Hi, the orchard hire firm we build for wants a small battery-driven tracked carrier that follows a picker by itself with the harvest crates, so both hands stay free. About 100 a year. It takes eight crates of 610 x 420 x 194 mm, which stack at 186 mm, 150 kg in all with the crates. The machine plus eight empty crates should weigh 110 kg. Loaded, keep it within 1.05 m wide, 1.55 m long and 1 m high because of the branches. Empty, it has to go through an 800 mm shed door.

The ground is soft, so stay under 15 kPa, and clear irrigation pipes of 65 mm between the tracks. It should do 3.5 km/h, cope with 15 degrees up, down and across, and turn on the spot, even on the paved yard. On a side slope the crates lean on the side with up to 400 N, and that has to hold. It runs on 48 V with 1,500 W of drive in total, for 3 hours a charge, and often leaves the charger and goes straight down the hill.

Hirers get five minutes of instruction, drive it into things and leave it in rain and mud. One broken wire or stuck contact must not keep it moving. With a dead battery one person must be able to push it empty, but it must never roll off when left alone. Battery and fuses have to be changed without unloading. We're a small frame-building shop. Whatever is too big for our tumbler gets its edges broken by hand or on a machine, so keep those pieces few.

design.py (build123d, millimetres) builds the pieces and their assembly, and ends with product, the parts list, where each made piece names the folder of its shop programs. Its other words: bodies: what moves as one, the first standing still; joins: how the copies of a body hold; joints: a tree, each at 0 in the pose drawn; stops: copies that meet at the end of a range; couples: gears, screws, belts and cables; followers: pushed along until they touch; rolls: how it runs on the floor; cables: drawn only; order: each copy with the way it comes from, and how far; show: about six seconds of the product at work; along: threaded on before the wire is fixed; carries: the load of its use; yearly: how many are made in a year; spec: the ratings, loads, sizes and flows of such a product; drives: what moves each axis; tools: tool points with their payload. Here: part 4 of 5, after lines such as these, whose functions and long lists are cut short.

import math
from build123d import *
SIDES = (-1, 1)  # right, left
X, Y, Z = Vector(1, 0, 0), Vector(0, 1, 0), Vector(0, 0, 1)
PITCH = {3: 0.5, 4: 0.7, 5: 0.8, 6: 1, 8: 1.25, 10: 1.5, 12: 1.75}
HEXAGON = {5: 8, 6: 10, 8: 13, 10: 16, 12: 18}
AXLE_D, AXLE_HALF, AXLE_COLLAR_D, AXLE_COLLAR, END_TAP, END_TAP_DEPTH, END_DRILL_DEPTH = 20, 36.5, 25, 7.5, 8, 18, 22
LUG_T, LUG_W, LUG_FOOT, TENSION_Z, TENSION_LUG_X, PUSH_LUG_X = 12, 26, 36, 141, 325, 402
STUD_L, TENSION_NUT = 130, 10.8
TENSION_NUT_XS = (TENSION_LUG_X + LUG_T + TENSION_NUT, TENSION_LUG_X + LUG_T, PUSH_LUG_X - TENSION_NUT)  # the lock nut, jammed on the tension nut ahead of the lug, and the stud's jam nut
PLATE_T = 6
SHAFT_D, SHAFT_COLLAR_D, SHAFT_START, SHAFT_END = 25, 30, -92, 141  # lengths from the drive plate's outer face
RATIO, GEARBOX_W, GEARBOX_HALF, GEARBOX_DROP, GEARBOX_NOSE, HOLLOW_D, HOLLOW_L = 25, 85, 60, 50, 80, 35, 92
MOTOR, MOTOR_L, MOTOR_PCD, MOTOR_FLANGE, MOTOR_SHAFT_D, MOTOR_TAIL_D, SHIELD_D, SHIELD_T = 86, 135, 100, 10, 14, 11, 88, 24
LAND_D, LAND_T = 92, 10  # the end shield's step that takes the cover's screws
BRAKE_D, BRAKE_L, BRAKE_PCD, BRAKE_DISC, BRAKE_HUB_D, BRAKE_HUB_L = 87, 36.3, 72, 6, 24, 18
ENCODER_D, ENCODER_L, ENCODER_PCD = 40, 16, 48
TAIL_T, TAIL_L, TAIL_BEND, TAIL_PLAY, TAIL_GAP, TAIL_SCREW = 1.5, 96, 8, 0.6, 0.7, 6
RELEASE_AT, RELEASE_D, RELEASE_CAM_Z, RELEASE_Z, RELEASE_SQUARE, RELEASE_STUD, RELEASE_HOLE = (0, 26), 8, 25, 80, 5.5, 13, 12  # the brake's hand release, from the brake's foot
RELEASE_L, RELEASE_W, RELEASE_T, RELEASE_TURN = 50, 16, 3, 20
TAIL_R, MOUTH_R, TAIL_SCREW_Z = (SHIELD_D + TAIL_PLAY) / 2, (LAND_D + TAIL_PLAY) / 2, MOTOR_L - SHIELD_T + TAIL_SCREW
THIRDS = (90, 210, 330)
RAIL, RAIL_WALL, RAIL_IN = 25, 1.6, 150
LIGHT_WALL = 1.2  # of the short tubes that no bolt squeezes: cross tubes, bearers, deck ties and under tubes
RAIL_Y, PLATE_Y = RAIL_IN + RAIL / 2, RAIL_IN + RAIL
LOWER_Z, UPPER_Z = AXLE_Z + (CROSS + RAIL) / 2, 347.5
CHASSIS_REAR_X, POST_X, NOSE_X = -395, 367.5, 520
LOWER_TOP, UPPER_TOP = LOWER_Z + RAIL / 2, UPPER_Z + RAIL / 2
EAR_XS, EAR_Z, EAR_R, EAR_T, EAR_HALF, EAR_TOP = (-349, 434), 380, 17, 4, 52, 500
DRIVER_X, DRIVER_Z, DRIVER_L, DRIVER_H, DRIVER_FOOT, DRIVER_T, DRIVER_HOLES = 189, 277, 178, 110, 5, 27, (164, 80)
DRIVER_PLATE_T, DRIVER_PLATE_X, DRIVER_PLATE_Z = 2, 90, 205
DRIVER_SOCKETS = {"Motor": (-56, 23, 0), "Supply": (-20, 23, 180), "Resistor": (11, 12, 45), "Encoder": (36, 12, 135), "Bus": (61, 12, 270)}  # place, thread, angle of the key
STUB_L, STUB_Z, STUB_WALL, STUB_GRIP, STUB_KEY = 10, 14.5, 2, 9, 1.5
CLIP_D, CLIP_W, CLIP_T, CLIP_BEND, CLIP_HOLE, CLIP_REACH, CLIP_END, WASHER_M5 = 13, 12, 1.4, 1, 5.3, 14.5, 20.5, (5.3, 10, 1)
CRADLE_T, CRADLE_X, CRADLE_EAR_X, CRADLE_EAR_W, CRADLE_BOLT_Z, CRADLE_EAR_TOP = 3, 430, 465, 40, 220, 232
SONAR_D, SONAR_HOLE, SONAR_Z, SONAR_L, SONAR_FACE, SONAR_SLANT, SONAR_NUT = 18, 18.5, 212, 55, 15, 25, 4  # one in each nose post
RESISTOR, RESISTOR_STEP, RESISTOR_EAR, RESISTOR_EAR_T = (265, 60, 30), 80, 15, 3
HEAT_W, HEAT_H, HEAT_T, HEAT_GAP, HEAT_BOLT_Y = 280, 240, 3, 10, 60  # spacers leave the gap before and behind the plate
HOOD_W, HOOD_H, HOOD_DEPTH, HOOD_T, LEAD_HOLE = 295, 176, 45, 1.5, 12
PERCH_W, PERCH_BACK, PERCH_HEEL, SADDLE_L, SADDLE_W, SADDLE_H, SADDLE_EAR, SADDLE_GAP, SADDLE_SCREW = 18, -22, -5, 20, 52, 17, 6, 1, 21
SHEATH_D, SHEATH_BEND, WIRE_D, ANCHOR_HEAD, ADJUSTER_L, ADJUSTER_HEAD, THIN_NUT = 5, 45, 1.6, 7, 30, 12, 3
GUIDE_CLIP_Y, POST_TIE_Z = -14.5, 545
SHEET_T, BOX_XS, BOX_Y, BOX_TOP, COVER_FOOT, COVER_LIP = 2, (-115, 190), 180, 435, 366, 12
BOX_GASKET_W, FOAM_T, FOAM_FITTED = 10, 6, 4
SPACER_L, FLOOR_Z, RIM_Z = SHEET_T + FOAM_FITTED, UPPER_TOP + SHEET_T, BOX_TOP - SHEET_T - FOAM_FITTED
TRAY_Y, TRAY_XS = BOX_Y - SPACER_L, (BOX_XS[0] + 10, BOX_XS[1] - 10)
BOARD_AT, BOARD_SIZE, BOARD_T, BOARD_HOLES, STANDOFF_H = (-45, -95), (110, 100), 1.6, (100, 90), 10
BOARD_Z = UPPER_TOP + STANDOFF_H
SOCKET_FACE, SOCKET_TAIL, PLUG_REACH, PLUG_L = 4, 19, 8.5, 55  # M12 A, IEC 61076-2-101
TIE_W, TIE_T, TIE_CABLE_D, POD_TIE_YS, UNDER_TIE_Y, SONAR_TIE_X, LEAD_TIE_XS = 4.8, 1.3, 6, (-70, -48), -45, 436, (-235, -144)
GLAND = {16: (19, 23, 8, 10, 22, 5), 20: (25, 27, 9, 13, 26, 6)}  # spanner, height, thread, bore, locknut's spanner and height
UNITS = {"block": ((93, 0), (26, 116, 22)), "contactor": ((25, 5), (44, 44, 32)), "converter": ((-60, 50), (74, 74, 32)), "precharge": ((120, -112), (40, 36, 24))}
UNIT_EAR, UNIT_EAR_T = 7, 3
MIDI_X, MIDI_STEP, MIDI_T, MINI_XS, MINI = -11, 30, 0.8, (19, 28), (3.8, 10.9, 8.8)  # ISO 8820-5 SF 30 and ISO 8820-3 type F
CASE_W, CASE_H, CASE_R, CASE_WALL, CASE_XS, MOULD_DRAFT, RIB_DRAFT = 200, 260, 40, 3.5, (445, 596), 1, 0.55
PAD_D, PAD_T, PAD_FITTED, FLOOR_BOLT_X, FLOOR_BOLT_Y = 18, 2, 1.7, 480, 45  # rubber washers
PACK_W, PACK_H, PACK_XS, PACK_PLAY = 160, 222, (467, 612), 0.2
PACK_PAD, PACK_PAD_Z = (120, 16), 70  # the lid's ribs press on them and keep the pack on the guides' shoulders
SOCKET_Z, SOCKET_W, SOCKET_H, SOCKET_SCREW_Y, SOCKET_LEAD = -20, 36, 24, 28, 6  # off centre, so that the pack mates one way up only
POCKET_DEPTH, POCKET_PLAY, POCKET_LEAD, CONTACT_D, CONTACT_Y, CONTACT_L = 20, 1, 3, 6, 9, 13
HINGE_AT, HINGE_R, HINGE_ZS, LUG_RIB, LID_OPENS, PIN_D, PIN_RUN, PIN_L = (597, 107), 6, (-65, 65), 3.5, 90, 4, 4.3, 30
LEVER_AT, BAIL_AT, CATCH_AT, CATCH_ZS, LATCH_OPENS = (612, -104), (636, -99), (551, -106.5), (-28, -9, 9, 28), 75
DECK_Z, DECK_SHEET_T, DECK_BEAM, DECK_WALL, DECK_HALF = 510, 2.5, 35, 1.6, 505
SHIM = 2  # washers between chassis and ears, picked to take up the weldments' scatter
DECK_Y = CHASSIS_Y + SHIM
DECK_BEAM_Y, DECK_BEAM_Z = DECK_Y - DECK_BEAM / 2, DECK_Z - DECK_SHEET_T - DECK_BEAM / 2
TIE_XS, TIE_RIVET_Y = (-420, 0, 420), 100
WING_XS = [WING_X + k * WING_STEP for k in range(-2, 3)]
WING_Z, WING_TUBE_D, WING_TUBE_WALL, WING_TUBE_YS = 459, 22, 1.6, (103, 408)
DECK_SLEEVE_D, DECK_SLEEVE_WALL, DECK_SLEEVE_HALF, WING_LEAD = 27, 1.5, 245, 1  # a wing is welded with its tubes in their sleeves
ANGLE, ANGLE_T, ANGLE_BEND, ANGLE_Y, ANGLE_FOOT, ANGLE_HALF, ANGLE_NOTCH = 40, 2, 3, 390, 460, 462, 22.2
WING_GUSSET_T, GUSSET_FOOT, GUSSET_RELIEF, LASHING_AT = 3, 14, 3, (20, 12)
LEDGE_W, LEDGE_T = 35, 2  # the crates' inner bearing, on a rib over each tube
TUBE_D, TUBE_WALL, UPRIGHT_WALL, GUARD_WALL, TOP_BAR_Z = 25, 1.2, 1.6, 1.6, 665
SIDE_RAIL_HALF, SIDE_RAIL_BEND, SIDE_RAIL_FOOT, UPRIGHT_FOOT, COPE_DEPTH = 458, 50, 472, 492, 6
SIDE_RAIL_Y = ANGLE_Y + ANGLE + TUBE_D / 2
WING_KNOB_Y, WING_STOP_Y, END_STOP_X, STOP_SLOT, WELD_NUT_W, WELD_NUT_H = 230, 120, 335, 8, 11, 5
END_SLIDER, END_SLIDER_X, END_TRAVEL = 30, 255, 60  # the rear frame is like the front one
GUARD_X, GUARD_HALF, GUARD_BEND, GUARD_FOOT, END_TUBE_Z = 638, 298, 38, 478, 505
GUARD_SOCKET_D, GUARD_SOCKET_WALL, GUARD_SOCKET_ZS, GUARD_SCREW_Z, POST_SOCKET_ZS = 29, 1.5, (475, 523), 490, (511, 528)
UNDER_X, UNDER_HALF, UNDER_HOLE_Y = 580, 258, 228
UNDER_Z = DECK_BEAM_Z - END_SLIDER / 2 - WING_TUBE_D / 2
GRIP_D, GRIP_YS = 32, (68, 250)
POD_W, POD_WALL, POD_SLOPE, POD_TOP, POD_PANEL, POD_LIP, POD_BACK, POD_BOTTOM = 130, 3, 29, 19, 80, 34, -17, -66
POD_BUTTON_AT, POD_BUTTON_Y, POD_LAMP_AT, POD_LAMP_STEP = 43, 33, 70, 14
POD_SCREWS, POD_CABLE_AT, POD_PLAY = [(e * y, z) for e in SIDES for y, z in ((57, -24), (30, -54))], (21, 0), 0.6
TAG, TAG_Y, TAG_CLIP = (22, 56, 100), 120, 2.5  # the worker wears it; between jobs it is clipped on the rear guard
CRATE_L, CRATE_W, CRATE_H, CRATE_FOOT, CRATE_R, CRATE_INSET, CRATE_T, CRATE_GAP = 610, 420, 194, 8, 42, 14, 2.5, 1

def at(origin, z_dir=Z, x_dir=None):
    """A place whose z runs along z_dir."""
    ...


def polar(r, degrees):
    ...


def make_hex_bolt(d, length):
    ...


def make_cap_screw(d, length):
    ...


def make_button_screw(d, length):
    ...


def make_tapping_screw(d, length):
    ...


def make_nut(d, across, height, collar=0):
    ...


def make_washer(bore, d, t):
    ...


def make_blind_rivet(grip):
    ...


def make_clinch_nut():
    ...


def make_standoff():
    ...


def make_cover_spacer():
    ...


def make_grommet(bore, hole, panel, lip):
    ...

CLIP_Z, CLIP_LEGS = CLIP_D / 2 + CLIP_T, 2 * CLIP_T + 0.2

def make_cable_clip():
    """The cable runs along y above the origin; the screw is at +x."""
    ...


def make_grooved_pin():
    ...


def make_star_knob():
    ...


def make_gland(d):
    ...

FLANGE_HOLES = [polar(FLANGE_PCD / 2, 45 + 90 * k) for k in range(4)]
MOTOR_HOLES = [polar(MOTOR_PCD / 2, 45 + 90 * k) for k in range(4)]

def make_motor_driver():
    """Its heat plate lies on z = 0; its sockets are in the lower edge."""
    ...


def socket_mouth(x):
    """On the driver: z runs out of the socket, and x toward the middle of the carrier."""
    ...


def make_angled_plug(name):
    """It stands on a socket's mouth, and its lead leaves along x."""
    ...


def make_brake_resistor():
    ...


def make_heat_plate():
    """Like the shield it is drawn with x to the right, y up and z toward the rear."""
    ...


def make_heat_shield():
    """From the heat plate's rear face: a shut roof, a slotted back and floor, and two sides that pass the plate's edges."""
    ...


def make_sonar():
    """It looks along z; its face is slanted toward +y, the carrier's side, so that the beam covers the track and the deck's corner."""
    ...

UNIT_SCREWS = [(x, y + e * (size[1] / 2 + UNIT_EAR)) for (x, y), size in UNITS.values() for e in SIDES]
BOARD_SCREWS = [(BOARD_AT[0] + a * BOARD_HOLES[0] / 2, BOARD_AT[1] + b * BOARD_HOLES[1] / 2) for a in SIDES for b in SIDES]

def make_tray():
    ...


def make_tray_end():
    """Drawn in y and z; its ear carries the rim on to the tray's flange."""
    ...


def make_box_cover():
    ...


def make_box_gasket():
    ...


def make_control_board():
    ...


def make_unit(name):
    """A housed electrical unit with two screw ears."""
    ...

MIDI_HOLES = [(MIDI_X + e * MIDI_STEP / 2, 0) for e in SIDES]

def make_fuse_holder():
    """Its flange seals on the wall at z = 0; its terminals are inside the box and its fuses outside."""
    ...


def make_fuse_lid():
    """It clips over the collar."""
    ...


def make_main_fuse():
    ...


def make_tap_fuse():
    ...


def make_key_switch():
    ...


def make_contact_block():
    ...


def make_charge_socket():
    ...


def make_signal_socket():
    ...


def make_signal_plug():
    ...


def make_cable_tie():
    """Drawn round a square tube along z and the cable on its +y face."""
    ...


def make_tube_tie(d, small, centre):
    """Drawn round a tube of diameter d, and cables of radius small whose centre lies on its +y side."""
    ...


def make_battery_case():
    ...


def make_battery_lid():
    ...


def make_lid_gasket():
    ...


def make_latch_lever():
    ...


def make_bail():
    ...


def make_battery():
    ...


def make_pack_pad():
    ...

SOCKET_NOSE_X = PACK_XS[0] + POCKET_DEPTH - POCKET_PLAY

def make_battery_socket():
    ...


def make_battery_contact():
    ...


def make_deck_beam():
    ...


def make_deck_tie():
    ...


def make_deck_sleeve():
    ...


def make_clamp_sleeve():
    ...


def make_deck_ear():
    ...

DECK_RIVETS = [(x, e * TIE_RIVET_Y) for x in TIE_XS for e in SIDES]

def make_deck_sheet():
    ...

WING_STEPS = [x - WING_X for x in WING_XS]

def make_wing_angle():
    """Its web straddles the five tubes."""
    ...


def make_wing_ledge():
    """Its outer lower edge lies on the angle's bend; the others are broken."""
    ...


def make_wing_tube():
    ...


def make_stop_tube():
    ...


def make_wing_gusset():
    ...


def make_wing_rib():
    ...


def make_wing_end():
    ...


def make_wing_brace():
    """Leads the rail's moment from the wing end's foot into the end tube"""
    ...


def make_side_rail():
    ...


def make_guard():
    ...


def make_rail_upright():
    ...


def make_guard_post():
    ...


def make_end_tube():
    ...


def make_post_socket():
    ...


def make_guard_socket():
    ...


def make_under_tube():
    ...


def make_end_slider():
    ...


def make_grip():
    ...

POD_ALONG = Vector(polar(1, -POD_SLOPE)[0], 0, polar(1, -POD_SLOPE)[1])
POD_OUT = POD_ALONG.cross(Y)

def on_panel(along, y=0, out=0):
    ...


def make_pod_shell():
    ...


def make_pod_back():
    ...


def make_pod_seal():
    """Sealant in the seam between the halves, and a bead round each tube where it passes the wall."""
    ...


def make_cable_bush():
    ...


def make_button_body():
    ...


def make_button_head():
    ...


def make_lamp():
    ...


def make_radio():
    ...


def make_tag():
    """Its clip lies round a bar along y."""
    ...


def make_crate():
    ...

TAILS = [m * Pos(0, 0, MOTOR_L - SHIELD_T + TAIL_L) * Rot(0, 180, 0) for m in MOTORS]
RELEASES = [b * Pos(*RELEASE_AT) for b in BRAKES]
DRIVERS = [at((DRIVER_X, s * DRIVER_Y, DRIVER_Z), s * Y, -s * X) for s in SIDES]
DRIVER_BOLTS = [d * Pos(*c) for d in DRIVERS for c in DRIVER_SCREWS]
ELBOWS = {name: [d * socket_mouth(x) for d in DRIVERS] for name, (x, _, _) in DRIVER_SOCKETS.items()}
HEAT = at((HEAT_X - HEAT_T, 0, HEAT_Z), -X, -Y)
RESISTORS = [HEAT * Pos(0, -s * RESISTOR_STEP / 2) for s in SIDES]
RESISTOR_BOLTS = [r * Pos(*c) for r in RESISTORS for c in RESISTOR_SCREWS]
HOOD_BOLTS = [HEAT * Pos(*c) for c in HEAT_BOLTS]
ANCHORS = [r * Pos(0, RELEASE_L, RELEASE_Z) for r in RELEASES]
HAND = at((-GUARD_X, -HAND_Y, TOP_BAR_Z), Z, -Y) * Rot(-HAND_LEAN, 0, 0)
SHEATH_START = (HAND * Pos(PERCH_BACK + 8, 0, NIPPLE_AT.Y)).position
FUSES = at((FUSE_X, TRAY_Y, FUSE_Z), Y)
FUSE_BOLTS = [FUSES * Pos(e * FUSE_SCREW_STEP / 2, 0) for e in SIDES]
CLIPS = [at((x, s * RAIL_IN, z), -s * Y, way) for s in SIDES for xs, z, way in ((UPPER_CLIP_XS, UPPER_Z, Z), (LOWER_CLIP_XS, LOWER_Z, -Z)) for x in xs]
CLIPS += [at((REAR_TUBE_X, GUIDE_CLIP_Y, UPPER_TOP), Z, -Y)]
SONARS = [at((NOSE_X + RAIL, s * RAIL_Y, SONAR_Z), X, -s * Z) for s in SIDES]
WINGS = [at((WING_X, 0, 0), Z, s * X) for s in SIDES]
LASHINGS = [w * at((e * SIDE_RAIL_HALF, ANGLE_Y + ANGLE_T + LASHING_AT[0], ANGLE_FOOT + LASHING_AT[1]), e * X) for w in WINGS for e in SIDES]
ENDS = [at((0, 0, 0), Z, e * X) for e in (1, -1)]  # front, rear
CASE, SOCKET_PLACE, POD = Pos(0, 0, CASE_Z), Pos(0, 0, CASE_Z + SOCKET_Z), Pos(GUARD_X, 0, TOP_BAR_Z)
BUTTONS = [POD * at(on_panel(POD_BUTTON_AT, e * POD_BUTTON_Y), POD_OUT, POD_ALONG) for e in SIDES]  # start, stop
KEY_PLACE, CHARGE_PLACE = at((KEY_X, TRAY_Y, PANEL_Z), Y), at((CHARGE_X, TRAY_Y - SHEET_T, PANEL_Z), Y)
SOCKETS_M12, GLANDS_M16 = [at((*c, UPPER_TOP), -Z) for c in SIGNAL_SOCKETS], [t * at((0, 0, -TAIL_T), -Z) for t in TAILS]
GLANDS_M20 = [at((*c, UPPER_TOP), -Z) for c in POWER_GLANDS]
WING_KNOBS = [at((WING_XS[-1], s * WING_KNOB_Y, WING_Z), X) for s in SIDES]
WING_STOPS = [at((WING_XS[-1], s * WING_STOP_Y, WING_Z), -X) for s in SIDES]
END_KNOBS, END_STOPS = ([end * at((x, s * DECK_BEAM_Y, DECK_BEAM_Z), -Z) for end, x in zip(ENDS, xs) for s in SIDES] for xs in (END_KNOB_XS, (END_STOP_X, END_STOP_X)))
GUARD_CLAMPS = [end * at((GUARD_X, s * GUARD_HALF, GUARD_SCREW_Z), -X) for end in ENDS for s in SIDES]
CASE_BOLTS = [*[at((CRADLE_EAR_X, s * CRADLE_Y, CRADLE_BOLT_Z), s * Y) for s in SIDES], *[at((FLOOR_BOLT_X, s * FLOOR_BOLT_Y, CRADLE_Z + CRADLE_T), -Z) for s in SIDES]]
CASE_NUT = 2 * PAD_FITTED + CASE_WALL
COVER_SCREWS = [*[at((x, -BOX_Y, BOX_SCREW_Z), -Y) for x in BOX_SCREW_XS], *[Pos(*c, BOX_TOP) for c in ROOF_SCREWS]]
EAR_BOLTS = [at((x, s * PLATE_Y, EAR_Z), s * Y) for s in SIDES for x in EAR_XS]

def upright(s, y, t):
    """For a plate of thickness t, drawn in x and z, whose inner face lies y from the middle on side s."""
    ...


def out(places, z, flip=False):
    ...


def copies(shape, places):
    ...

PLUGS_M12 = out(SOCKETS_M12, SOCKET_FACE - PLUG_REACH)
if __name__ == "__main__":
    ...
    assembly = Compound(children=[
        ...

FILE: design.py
        *copies(make_grommet(RELEASE_D, RELEASE_HOLE, TAIL_T, 2), [t * Pos(*RELEASE_AT, -TAIL_T) for t in TAILS]),  # Spindle grommet
        *copies(make_button_screw(4, 8), [*[t * at((*polar(MOUTH_R + TAIL_T, a + 60), TAIL_L - TAIL_SCREW), (*polar(1, a + 60), 0), Z) for t in TAILS for a in THIRDS], *COVER_SCREWS]),  # Cover screw
        *copies(make_motor_driver(), DRIVERS),  # Motor driver
        *copies(make_angled_plug("Motor"), ELBOWS["Motor"]),  # Motor plug
        *copies(make_angled_plug("Supply"), ELBOWS["Supply"]),  # Supply plug
        *copies(make_angled_plug("Resistor"), ELBOWS["Resistor"]),  # Resistor plug
        *copies(make_angled_plug("Encoder"), ELBOWS["Encoder"]),  # Encoder plug
        *copies(make_angled_plug("Bus"), ELBOWS["Bus"]),  # Bus plug
        HEAT * Pos(0, 0, -HEAT_T) * make_heat_plate(),  # Heat plate-1
        *copies(make_brake_resistor(), RESISTORS),  # Brake resistor
        HEAT * make_heat_shield(),  # Heat shield-1
        *copies(make_grommet(TIE_CABLE_D, LEAD_HOLE, HOOD_T, 1.5), [r * at((-s * HOOD_W / 2, 0, RESISTOR[2] / 2), s * X) for r, s in zip(RESISTORS, SIDES)]),  # Lead grommet
        *copies(make_washer(*WASHER_M5[:2], HEAT_GAP), [*out(HOOD_BOLTS, -HEAT_T - HEAT_GAP), *HOOD_BOLTS]),  # Heat spacer
        *copies(make_hex_bolt(5, 60), out(HOOD_BOLTS, HEAT_GAP + HOOD_T)),  # Shield bolt
        *copies(make_nut(5, HEXAGON[5], 4, 1), [*out(RESISTOR_BOLTS, -HEAT_T, True), *out(HOOD_BOLTS, -HEAT_T - HEAT_GAP - RAIL, True)]),  # Metal lock nut
        *copies(make_cap_screw(5, 16), [*out(DRIVER_BOLTS, DRIVER_FOOT), *out(RESISTOR_BOLTS, RESISTOR_EAR_T)]),  # Driver screw
        *copies(make_cap_screw(5, 20), [HAND * Pos(0, e * SADDLE_SCREW, SADDLE_GAP / 2 + SADDLE_EAR) for e in SIDES]),  # Saddle screw
        *copies(make_cable_clip(), [place * Pos(-CLIP_REACH, 0) for place in CLIPS]),  # Cable clip
        *copies(make_hex_bolt(5, 40), out(CLIPS, -RAIL, True)),  # Clip bolt
        *copies(make_washer(*WASHER_M5), [*out(CLIPS, CLIP_LEGS), *out(RELEASES, RELEASE_Z + RELEASE_T)]),  # Washer M5
        *copies(make_nut(5, HEXAGON[5], 4.7, 1.5), [*out(DRIVER_BOLTS, -DRIVER_PLATE_T, True), *out(CLIPS, CLIP_LEGS + WASHER_M5[2]), *out(RELEASES, RELEASE_Z + RELEASE_T + WASHER_M5[2]), *out(ANCHORS, RELEASE_T)]),  # Lock nut M5

        make_tray(),  # Tray-1
        *copies(make_tray_end(), [at((x, 0, 0), X) for x in (TRAY_XS[0] - SHEET_T, TRAY_XS[1])]),  # Tray end
        make_box_cover(),  # Box cover-1
        Pos(0, 0, BOX_TOP - SHEET_T - FOAM_T) * make_box_gasket(),  # Box gasket-1
        *copies(make_cover_spacer(), out(COVER_SCREWS, -SHEET_T - SPACER_L)),  # Cover spacer
        *copies(make_clinch_nut(), [*[at((*c, UPPER_TOP), -Z) for c in UNIT_SCREWS], *out(FUSE_BOLTS, -SHEET_T, True)]),  # Clinch nut
        *copies(make_standoff(), [Pos(*c, UPPER_TOP) for c in BOARD_SCREWS]),  # Standoff
        Pos(*BOARD_AT, BOARD_Z) * make_control_board(),  # Control board-1
        Pos(*UNITS["block"][0], FLOOR_Z) * make_unit("block"),  # Terminal block-1
        Pos(*UNITS["contactor"][0], FLOOR_Z) * make_unit("contactor"),  # Contactor-1
        FUSES * make_fuse_holder(),  # Fuse holder-1
        FUSES * make_fuse_lid(),  # Fuse lid-1
        FUSES * Pos(MIDI_X, 0, UNIT_EAR_T) * make_main_fuse(),  # Main fuse-1
        *copies(make_cap_screw(5, 8), [FUSES * Pos(*c, UNIT_EAR_T + MIDI_T) for c in MIDI_HOLES]),  # Fuse screw
        FUSES * Pos(MINI_XS[0], 0, UNIT_EAR_T) * make_tap_fuse(),  # Control fuse-1
        FUSES * Pos(MINI_XS[1], 0, UNIT_EAR_T) * make_tap_fuse(),  # Charge fuse-1
        Pos(*UNITS["converter"][0], FLOOR_Z) * make_unit("converter"),  # Converter-1
        Pos(*UNITS["precharge"][0], FLOOR_Z) * make_unit("precharge"),  # Precharge relay-1
        *copies(make_cap_screw(4, 8), out([*[Pos(*c, FLOOR_Z) for c in UNIT_SCREWS], *FUSE_BOLTS], UNIT_EAR_T)),  # Unit screw
        *copies(make_signal_socket(), SOCKETS_M12[::4]),  # Driver socket
        *copies(make_signal_socket(), SOCKETS_M12[1::2]),  # Sonar socket
        SOCKETS_M12[2] * make_signal_socket(),  # Signal socket-1
        *copies(make_signal_plug(), PLUGS_M12[::4]),  # Driver plug
        *copies(make_signal_plug(), PLUGS_M12[1::2]),  # Sonar plug
        PLUGS_M12[2] * make_signal_plug(),  # Signal plug-1
        *copies(make_cable_tie(), [*[at((POST_X, y, UPPER_Z), -Y) for y in POD_TIE_YS], *[at((SONAR_TIE_X, s * RAIL_Y, LOWER_Z), X) for s in SIDES], *[at((x, s * RAIL_Y, UPPER_Z), X, -Y) for s in SIDES for x in LEAD_TIE_XS]]),  # Cable tie
        at((UNDER_X, UNDER_TIE_Y, UNDER_Z), Y) * make_tube_tie(WING_TUBE_D, TIE_CABLE_D / 2, (WING_TUBE_D + TIE_CABLE_D) / 2),  # Tube tie-1
        at((-GUARD_X, 0, POST_TIE_Z), Z, Y) * make_tube_tie(TUBE_D, SHEATH_D + 0.4, -GUARD_X - SHEATH_START.X),  # Post tie-1
        *copies(make_gland(16), GLANDS_M16),  # Gland M16
        *copies(make_nut(16, *GLAND[16][4:]), [*out(SOCKETS_M12, -SHEET_T, True), *out(GLANDS_M16, -TAIL_T, True)]),  # Gland nut M16
        *copies(make_gland(20), GLANDS_M20),  # Gland M20
        *copies(make_nut(20, *GLAND[20][4:]), out(GLANDS_M20, -SHEET_T, True)),  # Gland nut M20
        KEY_PLACE * make_key_switch(),  # Key switch-1
        *copies(make_nut(22, 26, 5), [*out([KEY_PLACE], -SHEET_T, True), *out(BUTTONS, -POD_WALL, True)]),  # Panel nut
        KEY_PLACE * Pos(0, 0, -16) * make_contact_block(),  # Key switch contacts-1
        CHARGE_PLACE * make_charge_socket(),  # Charge socket-1
        CHARGE_PLACE * Pos(0, 0, SHEET_T) * make_nut(16, 18, 2),  # Charge socket nut-1
        *copies(make_sonar(), SONARS),  # Sonar
        *copies(make_nut(SONAR_D, 24, SONAR_NUT), [*SONARS, *out(SONARS, -RAIL, True)]),  # Sonar nut

        CASE * make_battery_case(),  # Battery case-1
        CASE * make_battery_lid(),  # Battery lid-1
        CASE * at((CASE_XS[1], 0, 0), X, Y) * make_lid_gasket(),  # Lid gasket-1
        CASE * make_latch_lever(),  # Latch lever-1
        CASE * at(BAIL_AT, Z, Vector(CATCH_AT) - Vector(BAIL_AT)) * make_bail(),  # Bail-1
        *copies(make_grooved_pin(), [*[CASE * Pos(*HINGE_AT, z - PIN_L / 2) for z in HINGE_ZS], CASE * Pos(*LEVER_AT, -PIN_L / 2)]),  # Pin
        *copies(make_washer(6, PAD_D, PAD_T), [*out(CASE_BOLTS, 0, True), *out(CASE_BOLTS, -CASE_NUT)]),  # Rubber washer
        *copies(make_washer(6.4, PAD_D, 1.6), out(CASE_BOLTS, -CASE_NUT, True)),  # Case washer
        *copies(make_nut(6, HEXAGON[6], 5.2, 1.8), [*out(CASE_BOLTS, -CASE_NUT - 1.6, True), *out(LASHINGS, -WING_GUSSET_T / 2, True)]),  # Lock nut M6
        *copies(make_hex_bolt(6, 20), out(CASE_BOLTS, CRADLE_T)),  # Case bolt
        CASE * make_battery(),  # Battery-1
        *copies(make_pack_pad(), [CASE * at((PACK_XS[1], 0, e * PACK_PAD_Z), X) for e in SIDES]),  # Pack pad
        SOCKET_PLACE * make_battery_socket(),  # Battery socket-1
        *copies(make_battery_contact(), [SOCKET_PLACE * at((SOCKET_NOSE_X, e * CONTACT_Y, 0), X) for e in SIDES]),  # Battery contact
        *copies(make_tapping_screw(3.5, 13), [SOCKET_PLACE * at((CASE_XS[0] - 3, e * SOCKET_SCREW_Y, 0), -X) for e in SIDES]),  # Socket screw

        *copies(make_deck_beam(), [Pos(0, s * DECK_BEAM_Y, DECK_BEAM_Z) for s in SIDES]),  # Deck beam
        *copies(make_deck_tie(), [at((x, 0, DECK_Z - DECK_SHEET_T - RAIL / 2), Z, Y) for x in TIE_XS]),  # Deck tie
        *copies(make_deck_sleeve(), [at((x, 0, WING_Z), X, Y) for x in WING_XS[:-1]]),  # Deck sleeve
        at((WING_XS[-1], 0, WING_Z), X, Y) * make_clamp_sleeve(),  # Clamp sleeve-1
        *copies(make_deck_ear(), [Pos(x, 0, 0) * upright(s, DECK_Y, EAR_T) for s in SIDES for x in EAR_XS]),  # Deck ear
        *copies(make_hex_bolt(10, 25), out(EAR_BOLTS, PLATE_T + SHIM + EAR_T)),  # Deck bolt
        Pos(0, 0, DECK_Z - DECK_SHEET_T) * make_deck_sheet(),  # Deck sheet-1
        *copies(make_blind_rivet(DECK_SHEET_T + LIGHT_WALL), [Pos(*c, DECK_Z) for c in DECK_RIVETS]),  # Deck rivet
        *copies(make_nut(6, WELD_NUT_W, WELD_NUT_H), [*out(WING_KNOBS + WING_STOPS, DECK_SLEEVE_D / 2), *out(END_KNOBS + END_STOPS, DECK_BEAM / 2), *out(GUARD_CLAMPS, GUARD_SOCKET_D / 2)]),  # Weld nut
        *copies(make_star_knob(), [*out(WING_KNOBS, WING_TUBE_D / 2 + 12), *out(END_KNOBS, END_SLIDER / 2 + 12)]),  # Star knob
        *copies(make_cap_screw(6, 10), [*out(WING_STOPS, DECK_SLEEVE_D / 2 + WELD_NUT_H), *out(END_STOPS, DECK_BEAM / 2 + WELD_NUT_H), *out(GUARD_CLAMPS, TUBE_D / 2 + 10)]),  # Stop screw
        *copies(make_wing_angle(), WINGS),  # Wing angle
        *copies(make_wing_ledge(), out(WINGS, DECK_Z - LEDGE_T)),  # Wing ledge
        *copies(make_wing_tube(), [at((x, 0, WING_Z), X, s * Y) for s in SIDES for x in WING_XS[:-1]]),  # Wing tube
        *copies(make_stop_tube(), [at((WING_XS[-1], 0, WING_Z), X, s * Y) for s in SIDES]),  # Stop tube
        *copies(make_wing_gusset(), [w * at((x - WING_GUSSET_T / 2, ANGLE_Y + ANGLE_T, 0), X) for w in WINGS for x in WING_STEPS[1:-1]]),  # Wing gusset
        *copies(make_wing_rib(), [w * at((x - WING_GUSSET_T / 2, 0, 0), X) for w in WINGS for x in WING_STEPS]),  # Wing rib
        *copies(make_wing_end(), [w * at((e * SIDE_RAIL_HALF - WING_GUSSET_T / 2, ANGLE_Y + ANGLE_T, 0), X) for w in WINGS for e in SIDES]),  # Wing end
        *copies(make_wing_brace(), [w * at((0, 0, ANGLE_FOOT - WING_GUSSET_T * (e > 0)), e * Z, e * X) for w in WINGS for e in SIDES]),  # Wing brace
        *copies(make_hex_bolt(6, 12), out(LASHINGS, WING_GUSSET_T / 2)),  # Lashing bolt
        *copies(make_side_rail(), [w * Pos(0, SIDE_RAIL_Y, TOP_BAR_Z) for w in WINGS]),  # Side rail
        *copies(make_rail_upright(), [w * at((0, SIDE_RAIL_Y, 0), Y, Z) for w in WINGS]),  # Rail upright
        *copies(make_end_slider(), [end * Pos(0, s * DECK_BEAM_Y, DECK_BEAM_Z) for end in ENDS for s in SIDES]),  # End slider
        *copies(make_end_tube(), [end * at((GUARD_X, 0, END_TUBE_Z), X, Y) for end in ENDS]),  # End tube
        *copies(make_under_tube(), [end * at((UNDER_X, 0, UNDER_Z), X, Y) for end in ENDS]),  # Under tube
        *copies(make_guard_socket(), [end * at((GUARD_X, s * GUARD_HALF, 0), -X, Z) for end in ENDS for s in SIDES]),  # Guard socket
        *copies(make_post_socket(), [end * at((GUARD_X, 0, 0), X, Z) for end in ENDS]),  # Post socket
        *copies(make_guard(), [end * at((GUARD_X, 0, TOP_BAR_Z), Z, Y) for end in ENDS]),  # Guard
        *copies(make_guard_post(), [end * at((GUARD_X, 0, 0), X, Z) for end in ENDS]),  # Guard post
        *copies(make_grip(), [POD * at((0, s * GRIP_YS[0], 0), s * Y) for s in SIDES]),  # Grip

        POD * make_pod_shell(),  # Pod shell-1
        POD * make_pod_back(),  # Pod back-1
        POD * make_pod_seal(),  # Pod seal-1
        *copies(make_tapping_screw(3.5, 25), [POD * at((POD_BACK + 4, y, z), -X) for y, z in POD_SCREWS]),  # Pod screw
        POD * at((*POD_CABLE_AT, POD_BOTTOM), -Z, Y) * make_cable_bush(),  # Cable bush-1
        BUTTONS[0] * make_button_body(),  # Start button body-1
        BUTTONS[0] * make_button_head(),  # Start button head-1
        BUTTONS[0] * Pos(0, 0, -13) * make_contact_block(),  # Start button contacts-1
        BUTTONS[1] * Pos(0, 0, -13) * make_contact_block(),  # Stop button contacts-1
        BUTTONS[1] * make_button_body(),  # Stop button body-1
        BUTTONS[1] * make_button_head(),  # Stop button head-1
        *copies(make_lamp(), [POD * at(on_panel(POD_LAMP_AT, k * POD_LAMP_STEP, -POD_WALL - 1), POD_OUT, Y) for k in (-1, 0, 1)]),  # Lamp
        POD * at(on_panel(POD_PANEL - POD_WALL, 0, -21), -POD_ALONG, Y) * make_radio(),  # Radio-1
        ENDS[1] * POD * Pos(0, -TAG_Y) * make_tag(),  # Tag-1

        *copies(make_crate(), [Pos(a * (CRATE_L + CRATE_GAP) / 2, b * (CRATE_W + CRATE_GAP) / 2, DECK_Z + tier * (CRATE_H - CRATE_FOOT)) for tier in (0, 1) for a in SIDES for b in SIDES]),  # Crate
    ])


# ---------------------------------------------------------------- the product
BLACK, BLUE, ZINC = "black paint", "#8fb4dc paint", "zinc steel"
S235, S355, ALU_SHEET = "mild steel S235", "structural steel S355", "aluminium 5052-H32"
HANDS = ("right", "left")


def made(material, finish, *pieces, **more):
    return {name: {"folder": name.lower().replace(" ", "_"), "material": material, "finish": finish, **more} for name in pieces}


def bought(name, material, finish, grams, *threads, **more):
    return {"bought": name, "material": material, "finish": finish, "grams": grams, **({"threads": list(threads)} if threads else {}), **more}


def thread(d, start, way, length, male=False, pitch=None):
    return {"male": male, "d": d, "pitch": pitch or PITCH[d], "from": list(Vector(start)), "to": list(Vector(start) + Vector(way) * length)}


def n(name, *numbers):
    return [f"{name}-{k}" for k in numbers]


def lot(name, k, size=1):
    """The k-th lot of that many copies, from 0."""
    return n(name, *range(k * size + 1, (k + 1) * size + 1))


def put(names, way, travel, **more):
    return {"put": [names] if isinstance(names, str) else names, "from": list(Vector(way)), "travel": travel, **more}


def first(*names):
    return {"put": list(names)}


def group(name, *steps):
    return {"group": name, "steps": list(steps)}


def joined(how, one, *others):
    return [[other, one, how] for other in others]


GEARBOX = "right-angle hypoid gearbox 25:1, size 050, hollow shaft 25, 130 N m, 85% efficient"
MOTOR_NAME = "brushless motor 48 V 750 W 3000 rpm, 86 mm frame, 2.4 N m, peak 5.7, two shaft ends"
BRAKE = "spring-applied brake 4 N m, 24 V 20 W, bore 11, 87 x 36.3, with self-returning hand release and its monitor contact"
HAND_LEVER = "twin-cable brake lever for a 25 mm bar, 17 mm pull, without a lock"
FUSE_HOLDER = "panel fuse holder with flange seal and clip-on lid, one MIDI and two MINI ways, 60 V 80 A, IP67"
ENCODER = "incremental encoder 1024 lines with commutation tracks, 5 V, bore 8"
START, STOP = "low mushroom push button, green, for a 22 mm hole, 1 NO, 10 A, IP65", "low mushroom emergency stop switch, latching, for a 22 mm hole, 2 NC, 10 A, IP65"
KEY_SWITCH, CHARGE = "on-off key switch for a 22 mm hole, 60 V 10 A, IP65", "charging socket M16, 3 touch-proof female poles, 60 V 7 A, IP67"
SOCKET = "blind-mate battery socket with flange seal, 2 poles that float 1 mm, 60 V 75 A"
SONAR = "wide-angle ultrasonic distance sensor M18, 24 V 0.5 W, 0.15 to 2 m, beam 120 degrees wide and 60 high, turned 25 degrees aside, ground echo blanked by teach-in, IP67"
CODINGS = {"Driver": ("B, 5", "60 V, 4 A"), "Sonar": ("A, 3", "250 V, 4 A"), "Signal": ("A, 8", "30 V, 2 A")}
ELBOW_CODINGS = {"Motor": ("M23, 3", "60 V, 50 A", 95), "Supply": ("M23, 2", "60 V, 50 A", 90), "Resistor": ("M12 L, 4", "63 V, 16 A", 30), "Encoder": ("M12 A, 12", "30 V, 1.5 A", 25), "Bus": ("M12 B, 5", "60 V, 4 A", 25)}
PANEL_THREAD = thread(22, (0, 0, 0), -Z, 13, True, 1.5)

PIECES = {
    **made(S235, BLACK, "Cross beam", "End plate", "Lower rail", "Upper rail", "Post", "Nose post", "Cross tube", "Rear tube", "Drive plate", "Front gusset", "Front plate", "Bearer", "Cradle", "Rear beam"),
    **made(S355, BLACK, "Front beam"),  # its mouth carries the idler's load
    **made(S235, BLACK, "Idler slider", "Wheel housing", "Tension lug", "Stay lug", "Skid", "Skid web", "Skid bracket", "Driver plate", "Guard", "Guard post"),
    **made(S355, BLACK, "Wheel"),
    **made("aluminium 6061-T6", BLACK, "Drive stay"),
    **made(S235, BLACK, "Push lug", threads=[thread(12, (0, 0, 0), Z, LUG_T)]),
    **made(S235, BLUE, "Deck beam", "Deck tie", "Deck sleeve", "Clamp sleeve", "Wing tube", "Stop tube", "Wing gusset", "Wing end", "Wing ledge", "Wing rib", "Wing brace",
           "Side rail", "Rail upright", "End slider", "End tube", "Under tube", "Guard socket", "Post socket"),
    **made(S355, BLUE, "Wing angle"),
    **made(S235, BLACK, "Deck ear"),
    **made("steel C45", ZINC, "Wheel axle", threads=[thread(END_TAP, (0, 0, e * AXLE_HALF), -e * Z, END_TAP_DEPTH) for e in SIDES]),
    **made("steel C45", ZINC, "Drive shaft", threads=[thread(END_TAP, (0, 0, SHAFT_END), -Z, END_TAP_DEPTH)]),
    **made("free-cutting steel 11SMnPb30", ZINC, "Crush sleeve", "Clamp washer"),
    **made(S235, ZINC, "Release lever"),
    **made("stainless steel 303", "stainless steel", "Seal sleeve"),
    **made("stainless spring steel 301", "stainless steel", "Bail", flexible=True),
    **made("ductile iron", BLACK, "Sprocket"),
    **made("aluminium 6061-T6", "black anodised", "Bearing housing", "Wheel hub"),
    **made("aluminium 1050-H14", BLACK, "Tail cover"),
    **made(ALU_SHEET, BLACK, "Belly plate"),
    **made(ALU_SHEET, "black anodised", "Heat plate", "Heat shield"),
    **made(ALU_SHEET, "aluminium", "Tray", "Tray end", "Cable hanger", "Deck sheet"),
    **made(ALU_SHEET, "#66666a paint", "Box cover"),
    **made("PP", "black plastic", "Hub cap"),
    **made("ASA", "#26262a plastic", "Battery case", "Battery lid"),
    **made("PA12", "#8c8c90 plastic", "Latch lever"),
    **made("PA12", "black plastic", "Pod shell", "Pod back"),
    **made("foam", "black foam", "Lid gasket", "Box gasket", "Pack pad"),
    **made("FR4", "green", "Control board"),
    **{name: {"bought": size, "finish": "bright steel" if size.startswith("BEARING") else ZINC} for name, size in {
        "Tension stud": "ROD M12x130", "Nut M12": "ISO4032 M12", "Axle bolt": "ISO4017 M8x20", "Frame bolt": "ISO4017 M10x80", "Washer M10": "ISO7089 M10",
        "Lock nut M10": "ISO7040 M10", "Housing screw": "ISO4762 M8x30", "Stay bolt": "ISO4017 M8x25", "Lock nut M8": "ISO7040 M8",
        "Motor screw": "ISO4762 M6x20", "Brake screw": "ISO4762 M4x45", "Screw M3": "ISO4762 M3x6", "Cover screw": "ISO7380 M4x8", "Driver screw": "ISO4762 M5x16", "Lock nut M5": "ISO7040 M5",
        "Clinch nut": "CLINCH M4", "Standoff": "STANDOFF M3x10", "Unit screw": "ISO4762 M4x8", "Lock nut M6": "ISO7040 M6", "Case bolt": "ISO4017 M6x20",
        "Socket screw": "TAPPING 3.5x13", "Pod screw": "TAPPING 3.5x25", "Deck bolt": "ISO4017 M10x25", "Stop screw": "ISO4762 M6x10",
        "Cover spacer": "STANDOFF M4x6", "Clip bolt": "ISO4017 M5x40", "Washer M5": "ISO7089 M5", "Lashing bolt": "ISO4017 M6x12",
        "Shield bolt": "ISO4017 M5x60", "Saddle screw": "ISO4762 M5x20", "Fuse screw": "ISO4762 M5x8", "Adjuster nut": "ISO4035 M6",
        "Wheel bearing inner": "BEARING 6004", "Wheel bearing outer": "BEARING 6004", "Drive bearing inner": "BEARING 6205", "Drive bearing outer": "BEARING 6205"}.items()},
    "O-ring": {"bought": "ORING 84x2.5"},
    "Lamp": {"bought": "LED 5", "finish": "white plastic"},
    "Rivet": bought("sealed blind rivet 4.8 x 8 with dome head, aluminium", "aluminium AlMg3.5", "aluminium", 1.1, set=True),
    "Deck rivet": bought("sealed blind rivet 4.8 x 10 with dome head, aluminium", "aluminium AlMg3.5", "aluminium", 1.2, set=True),
    "Pin": bought("grooved pin ISO 8743 4 x 30, centre grooves, stainless", "stainless steel 303", "stainless steel", 3),
    "Rubber washer": bought("rubber washer 6 x 18 x 2", "rubber", "black rubber", 0.5),
    "Case washer": bought("wide washer ISO 7093, 6.4 x 18 x 1.6", "mild steel", ZINC, 2.8),
    "Grommet": bought("rubber grommet for a 20 mm hole, bore 12", "rubber", "black rubber", 3),
    "Spindle grommet": bought("rubber grommet for a 12 mm hole, 12 x 8, 1.5 mm panel", "rubber", "black rubber", 0.9, flexible=True),
    "Wheel circlip": bought("bore circlip DIN 472 42 x 1.75, groove 44.5 x 1.85", "spring steel", "blackened spring steel", 5.4, flexible=True),
    "Drive circlip": bought("bore circlip DIN 472 52 x 2, groove 55 x 2.15", "spring steel", "blackened spring steel", 8.8, flexible=True),
    "Shaft seal": bought("rotary shaft seal 30 x 47 x 7, type AS, nbr", "rubber", "black rubber", 16),
    "Wheel seal": bought("rotary shaft seal 30 x 42 x 7, type AS, nbr", "rubber", "black rubber", 11),
    "Key": bought("parallel key DIN6885 A 8 x 7 x 40, steel C45", "steel C45", "bright steel", 17),
    "Lock washer": bought("serrated safety lock washer S8, 8.4 x 13 x 0.8, pressed flat", "spring steel", ZINC, 0.5),
    "Motor washer": bought("serrated safety lock washer S6, 6.4 x 10 x 0.7, pressed flat", "spring steel", ZINC, 0.25),
    "Weld nut": bought("hexagon weld nut DIN 929 M6, plain steel", S235, BLUE, 3, thread(6, (0, 0, 0), Z, WELD_NUT_H)),
    "Star knob": bought("star knob 32, M6x12 stud, DIN 6336", "pa6, glass-filled", "black plastic", 15, thread(6, (0, 0, 0), -Z, 12, True)),
    "Track": bought("rubber track belt 130 x 60 x 39, iron cores and steel cords", "rubber", "#3a3835 rubber", 6500),
    "Gearbox case": bought(GEARBOX, "aluminium A380", "aluminium", 2200, *[thread(8, (x, e * GEARBOX_W / 2, z), -e * Y, 16) for x, z in FLANGE_HOLES for e in SIDES],
                           *[thread(6, (GEARBOX_NOSE, y, z - GEARBOX_DROP), -X, 14) for y, z in MOTOR_HOLES]),
    "Gearbox output": bought(GEARBOX, "case-hardening steel 16MnCr5", "bright steel", 950),
    "Gearbox input": bought(GEARBOX, "case-hardening steel 16MnCr5", "bright steel", 380),
    "Motor stator": bought(MOTOR_NAME, "steel and aluminium", BLACK, 2350, *[thread(4, (*polar(BRAKE_PCD / 2, a), MOTOR_L), -Z, 11) for a in THIRDS],
                           *[thread(4, (*polar(LAND_D / 2, a + 60), TAIL_SCREW_Z), (*polar(-1, a + 60), 0), 9) for a in THIRDS]),
    "Motor rotor": bought(MOTOR_NAME, "steel", "bright steel", 1000),
    "Brake body": bought(BRAKE, S235, ZINC, 820, *[thread(3, (e * ENCODER_PCD / 2, 0, BRAKE_L), -Z, 7) for e in SIDES]),

    "Brake disc": bought(BRAKE, "steel hub, aluminium disc with linings", "black linings", 80),
    "Release spindle": bought(BRAKE, "stainless steel 303", "stainless steel", 24, thread(5, (0, 0, RELEASE_Z + RELEASE_T), Z, RELEASE_STUD - RELEASE_T, True)),
    "Encoder body": bought(ENCODER, "PBT-GF30", "black plastic", 25),
    "Encoder disc": bought(ENCODER, "aluminium", "aluminium", 6),
    "Anchor bolt": bought("cable anchor bolt M5 x 12 with cross-drilled head", "stainless steel 304", "stainless steel", 6, thread(5, (0, 0, 0), -Z, 12, True)),
    "Cable adjuster": bought("Bowden cable adjuster M6 x 30 for a 5 mm sheath", "stainless steel 303", "stainless steel", 8, thread(6, (0, 0, 0), -Z, ADJUSTER_L, True)),
    "Hand lever body": bought(HAND_LEVER, "aluminium A380", BLACK, 75, *[thread(5, (0, e * SADDLE_SCREW, -SADDLE_GAP / 2), -Z, SADDLE_H) for e in SIDES]),
    "Hand lever cap": bought(HAND_LEVER, "aluminium A380", BLACK, 15),
    "Hand lever": bought(HAND_LEVER, "aluminium A380", BLACK, 45),
    "Motor driver": bought("brushless motor driver 48 V, 25 A continuous, 55 A peak, CAN, safe torque off, brake output 24 V 1 A, brake chopper 12 A, IP65", "aluminium", "#2b2b2e plastic", 750,
                           *[thread(d, socket_mouth(x).position, Y, STUB_L, True, 1) for x, d, _ in DRIVER_SOCKETS.values()]),
    **{f"{name} plug": bought(f"circular cable plug {code} pins, angled, keyed, with cord grip, {rating}, IP67", "pa66 and brass", "black plastic", grams, thread(DRIVER_SOCKETS[name][1], (0, 0, 0), -Z, STUB_GRIP, False, 1))
       for name, (code, rating, grams) in ELBOW_CODINGS.items()},
    "Brake resistor": bought("aluminium-housed braking resistor 5.6 ohm 400 W with 150 C thermostat and silicone lead, 265 x 60 x 30, IP65", "aluminium", "aluminium", 700),
    "Lead grommet": bought("silicone grommet for a 12 mm hole, 12 x 6, 1.5 mm panel", "silicone", "black rubber", 1, flexible=True),
    "Heat spacer": bought("round spacer M5 x 10, plain, outside 10, stainless", "stainless steel 304", "stainless steel", 4.4),
    "Metal lock nut": bought("all-metal lock nut ISO 7042 M5", "mild steel", ZINC, 1.3, thread(5, (0, 0, 0), Z, 5)),
    "Terminal block": bought("power distribution terminal block, 3 poles, 60 V 80 A, covered", "PA6 V0", "grey plastic", 140),
    "Contactor": bought("DC contactor 60 V 100 A with mirror contact, coil 24 V 3 W", "PA6 V0", "black plastic", 150),
    "Precharge relay": bought("precharge relay 60 V 2 A with 47 ohm resistor, coil 24 V 0.4 W", "PA6 V0", "black plastic", 50),
    "Fuse holder": bought(FUSE_HOLDER, "PA6 V0", "black plastic", 95, *[thread(5, (*c, UNIT_EAR_T), -Z, 10) for c in MIDI_HOLES]),
    "Fuse lid": bought(FUSE_HOLDER, "PA6 V0", "black plastic", 15),
    "Main fuse": bought("MIDI fuse 50 A 58 V", "PA6 V0", "red plastic", 4),
    **{f"{name} fuse": bought(f"MINI blade fuse {amps} A 58 V", "PA6 V0", f"{colour} plastic", 0.6) for name, amps, colour in (("Control", 5, "tan"), ("Charge", 10, "red"))},
    "Converter": bought("DC converter 48 V to 24 V, 5 A, 120 W, potted", "aluminium", "aluminium", 300),
    **{f"{name} socket": bought(f"circular connector M12 {code} pins, panel, front mount, {rating}", "brass, nickel plated", "nickel", 21, thread(16, (0, 0, 0), -Z, 15, True, 1.5), thread(12, (0, 0, SOCKET_FACE), -Z, 9, False, 1))
       for name, (code, rating) in CODINGS.items()},
    **{f"{name} plug": bought(f"circular cable plug M12 {code} pins, straight, {rating}", "pa66 and brass", "black plastic", 23, thread(12, (0, 0, 0), Z, PLUG_REACH, True, 1)) for name, (code, rating) in CODINGS.items()},
    "Cable clip": bought("nylon P-clip 13 mm, 12 wide, M5, black", "pa6", "black plastic", 1.4),
    **{name: bought("cable tie 4.8 x 160, nylon, 220 N", "pa66", "black plastic", 0.9, flexible=True) for name in ("Tube tie", "Post tie")},
    "Cable tie": bought("cable tie 4.8 x 200, nylon, 220 N", "pa66", "black plastic", 1.1, flexible=True),
    "Cable bush": bought("strain relief bushing, hole 11.1 x 10, round cord 6", "pa6", "black plastic", 1.2),
    **{f"Gland M{d}": bought(f"black nylon cable gland M{d} with {insert} insert", "pa6", "black plastic", d / 2, thread(d, (0, 0, 0), -Z, GLAND[d][2] - 1, True, 1.5))
       for d, insert in ((16, "two-hole seal"), (20, "seal"))},
    **{f"Gland nut M{d}": bought(f"gland locknut M{d} x 1.5, nylon", "pa6", "black plastic", 2, thread(d, (0, 0, 0), Z, GLAND[d][5], False, 1.5)) for d in GLAND},
    "Key switch": bought(KEY_SWITCH, "pa6", "black plastic", 36, PANEL_THREAD),
    "Panel nut": bought("fixing nut M22 x 1.5", "pa6", "grey plastic", 3, thread(22, (0, 0, 0), Z, 5, False, 1.5)),
    **{f"{name} contacts": bought(unit, "pa6", "grey plastic", 28) for name, unit in (("Key switch", KEY_SWITCH), ("Start button", START), ("Stop button", STOP))},
    "Charge socket": bought(CHARGE, "zinc alloy", "nickel", 12, thread(16, (0, 0, 0), Z, 11.5, True, 1)),
    "Charge socket nut": bought("panel nut M16 x 1", "brass", "nickel", 1.4, thread(16, (0, 0, 0), Z, 2, False, 1)),
    "Sonar": bought(SONAR, "PBT-GF30", "black plastic", 35, thread(SONAR_D, (0, 0, SONAR_NUT + 2), -Z, 42, True, 1)),
    "Sonar nut": bought("sensor nut M18 x 1", "pa6", "black plastic", 2, thread(SONAR_D, (0, 0, 0), Z, SONAR_NUT, False, 1)),
    "Battery": bought("lithium-ion battery pack 48 V 30 Ah, 60 A, of 78 cells 21700, with protection board and thermistor", "ABS", "#303034 plastic", 8000),
    "Battery socket": bought(SOCKET, "PA6 V0", "black plastic", 50),
    "Battery contact": bought(SOCKET, "copper", "copper", 3.5),
    "Grip": bought("foam grip sleeve 25 x 32 x 182", "foam", "black foam", 8),
    "Start button body": bought(START, "pa6", "black plastic", 14, PANEL_THREAD),
    "Start button head": bought(START, "pa6", "#10a07c plastic", 12),
    "Stop button body": bought(STOP, "pa6", "black plastic", 14, PANEL_THREAD),
    "Stop button head": bought(STOP, "pa6", "red plastic", 14),
    "Radio": bought("UWB range and bearing sensor module, two antennas, 24 V 1 W, CAN, potted, with three 20 mA lamp outputs", "ABS", "black plastic", 15),
    "Tag": bought("UWB tag and remote control with thumb stick, stop key, belt clip and its own cell, IP65", "ABS", "black plastic", 110),
    "Pod seal": bought("polyurethane sealant, bead formed in place", "polyurethane rubber", "black rubber", 1.2),
    "Crate": bought("ventilated harvest crate 610 x 420 x 194", "PP", "#22b02a plastic", 1280, prop=True),
}

# Screws in tapped metal holes that have no lock washer are set with thread locker, the star knobs apart, and those in the control box's walls with thread sealant; no join says so
BODIES, JOINTS, JOINS, COUPLES, FOLLOWERS, STOPS, DRIVES, ORDER = {"frame": ["Cross beam-1"]}, [], [], [], [], [], [], []

# Chassis: MIG welded in a jig, then powder coated
for k, s in enumerate(SIDES):
    lower, upper, post = f"Lower rail-{k + 1}", f"Upper rail-{k + 1}", f"Post-{k + 1}"
    JOINS += [[plate_, beam, "weld"] for plate_, beam in zip(lot("End plate", k, 2), n("Cross beam", 1, 2))]
    JOINS += joined("weld", lower, *n("Cross beam", 1, 2), "Rear tube-1", *n("Cross tube", 1, 2), post, f"Nose post-{k + 1}", f"Drive plate-{k + 1}")
    JOINS += joined("weld", upper, "Rear tube-2", "Cross tube-3", post, f"Drive plate-{k + 1}", f"Front gusset-{k + 1}", f"Driver plate-{k + 1}")
    JOINS += joined("weld", post, f"Front gusset-{k + 1}", f"Driver plate-{k + 1}") + joined("weld", f"Bearer-{k + 1}", "Cradle-1", *n("Cross tube", 1, 2))
JOINS += joined("weld", "Front plate-1", *n("Post", 1, 2))
JOINS += joined("stake", "Belly plate-1", *lot("Rivet", 0, 6)) + joined("stake", "Tray-1", *n("Rivet", 7, 8, 9, 10)) + joined("stake", "Deck sheet-1", *lot("Deck rivet", 0, 6))
ORDER += [first(*n("Cross beam", 1, 2)), *[put(lot("End plate", k, 2), s * Y, 30) for k, s in enumerate(SIDES)], put(n("Lower rail", 1, 2), Z, 50), put(["Rear tube-1", *n("Cross tube", 1, 2)], Z, 50),
          put(n("Bearer", 1, 2), Z, 50), put("Cradle-1", Z, 120), put(n("Post", 1, 2), Z, 50), put(n("Upper rail", 1, 2), Z, 50), put(["Rear tube-2", "Cross tube-3"], Z, 50), put(["Front plate-1", *n("Nose post", 1, 2)], X, 40),
          *[put([f"{name}-{k + 1}" for name in ("Drive plate", "Front gusset", "Driver plate")], s * Y, 60) for k, s in enumerate(SIDES)],
          put("Grommet-1", X, 15), put("Belly plate-1", -Z, 60), put(lot("Rivet", 0, 6), -Z, 20)]
for k, s in enumerate(SIDES):  # the harness is clipped in while the chassis is still open
    ORDER += [put(lot("Clip bolt", k, 4), s * Y, 42), *[put(lot(name, j, 4), -s * Y, 18) for name, j in (("Cable clip", k), ("Washer M5", k), ("Lock nut M5", k + 2))]]
ORDER += [put("Clip bolt-9", -Z, 42), *[put(name, Z, 18) for name in ("Cable clip-9", "Washer M5-9", "Lock nut M5-17")]]
ORDER += [group("heat plate", first("Heat plate-1"), put(n("Brake resistor", 1, 2), -X, 40), put(n("Driver screw", 9, 10, 11, 12), -X, 20), put(lot("Metal lock nut", 0, 4), X, 15)),
          put(lot("Heat spacer", 0, 4), -X, 20), put("@heat plate", -X, 40), put(lot("Heat spacer", 1, 4), -X, 40),
          group("heat shield", first("Heat shield-1"), *[put(f"Lead grommet-{k + 1}", s * Y, 15) for k, s in enumerate(SIDES)]), put("@heat shield", -X, 60),
          put(lot("Shield bolt", 0, 4), -X, 65), put(lot("Metal lock nut", 1, 4), X, 20)]

# Track units and drives
CLAMP = ("Clamp washer", "Lock washer", "Axle bolt")
TURNS = 360 / PITCH[12]  # degrees of a tension nut to the millimetre
NUT_RUN = TURNS * (TENSION_NUT_XS[2] - TENSION_NUT_XS[0] - TENSION_NUT)
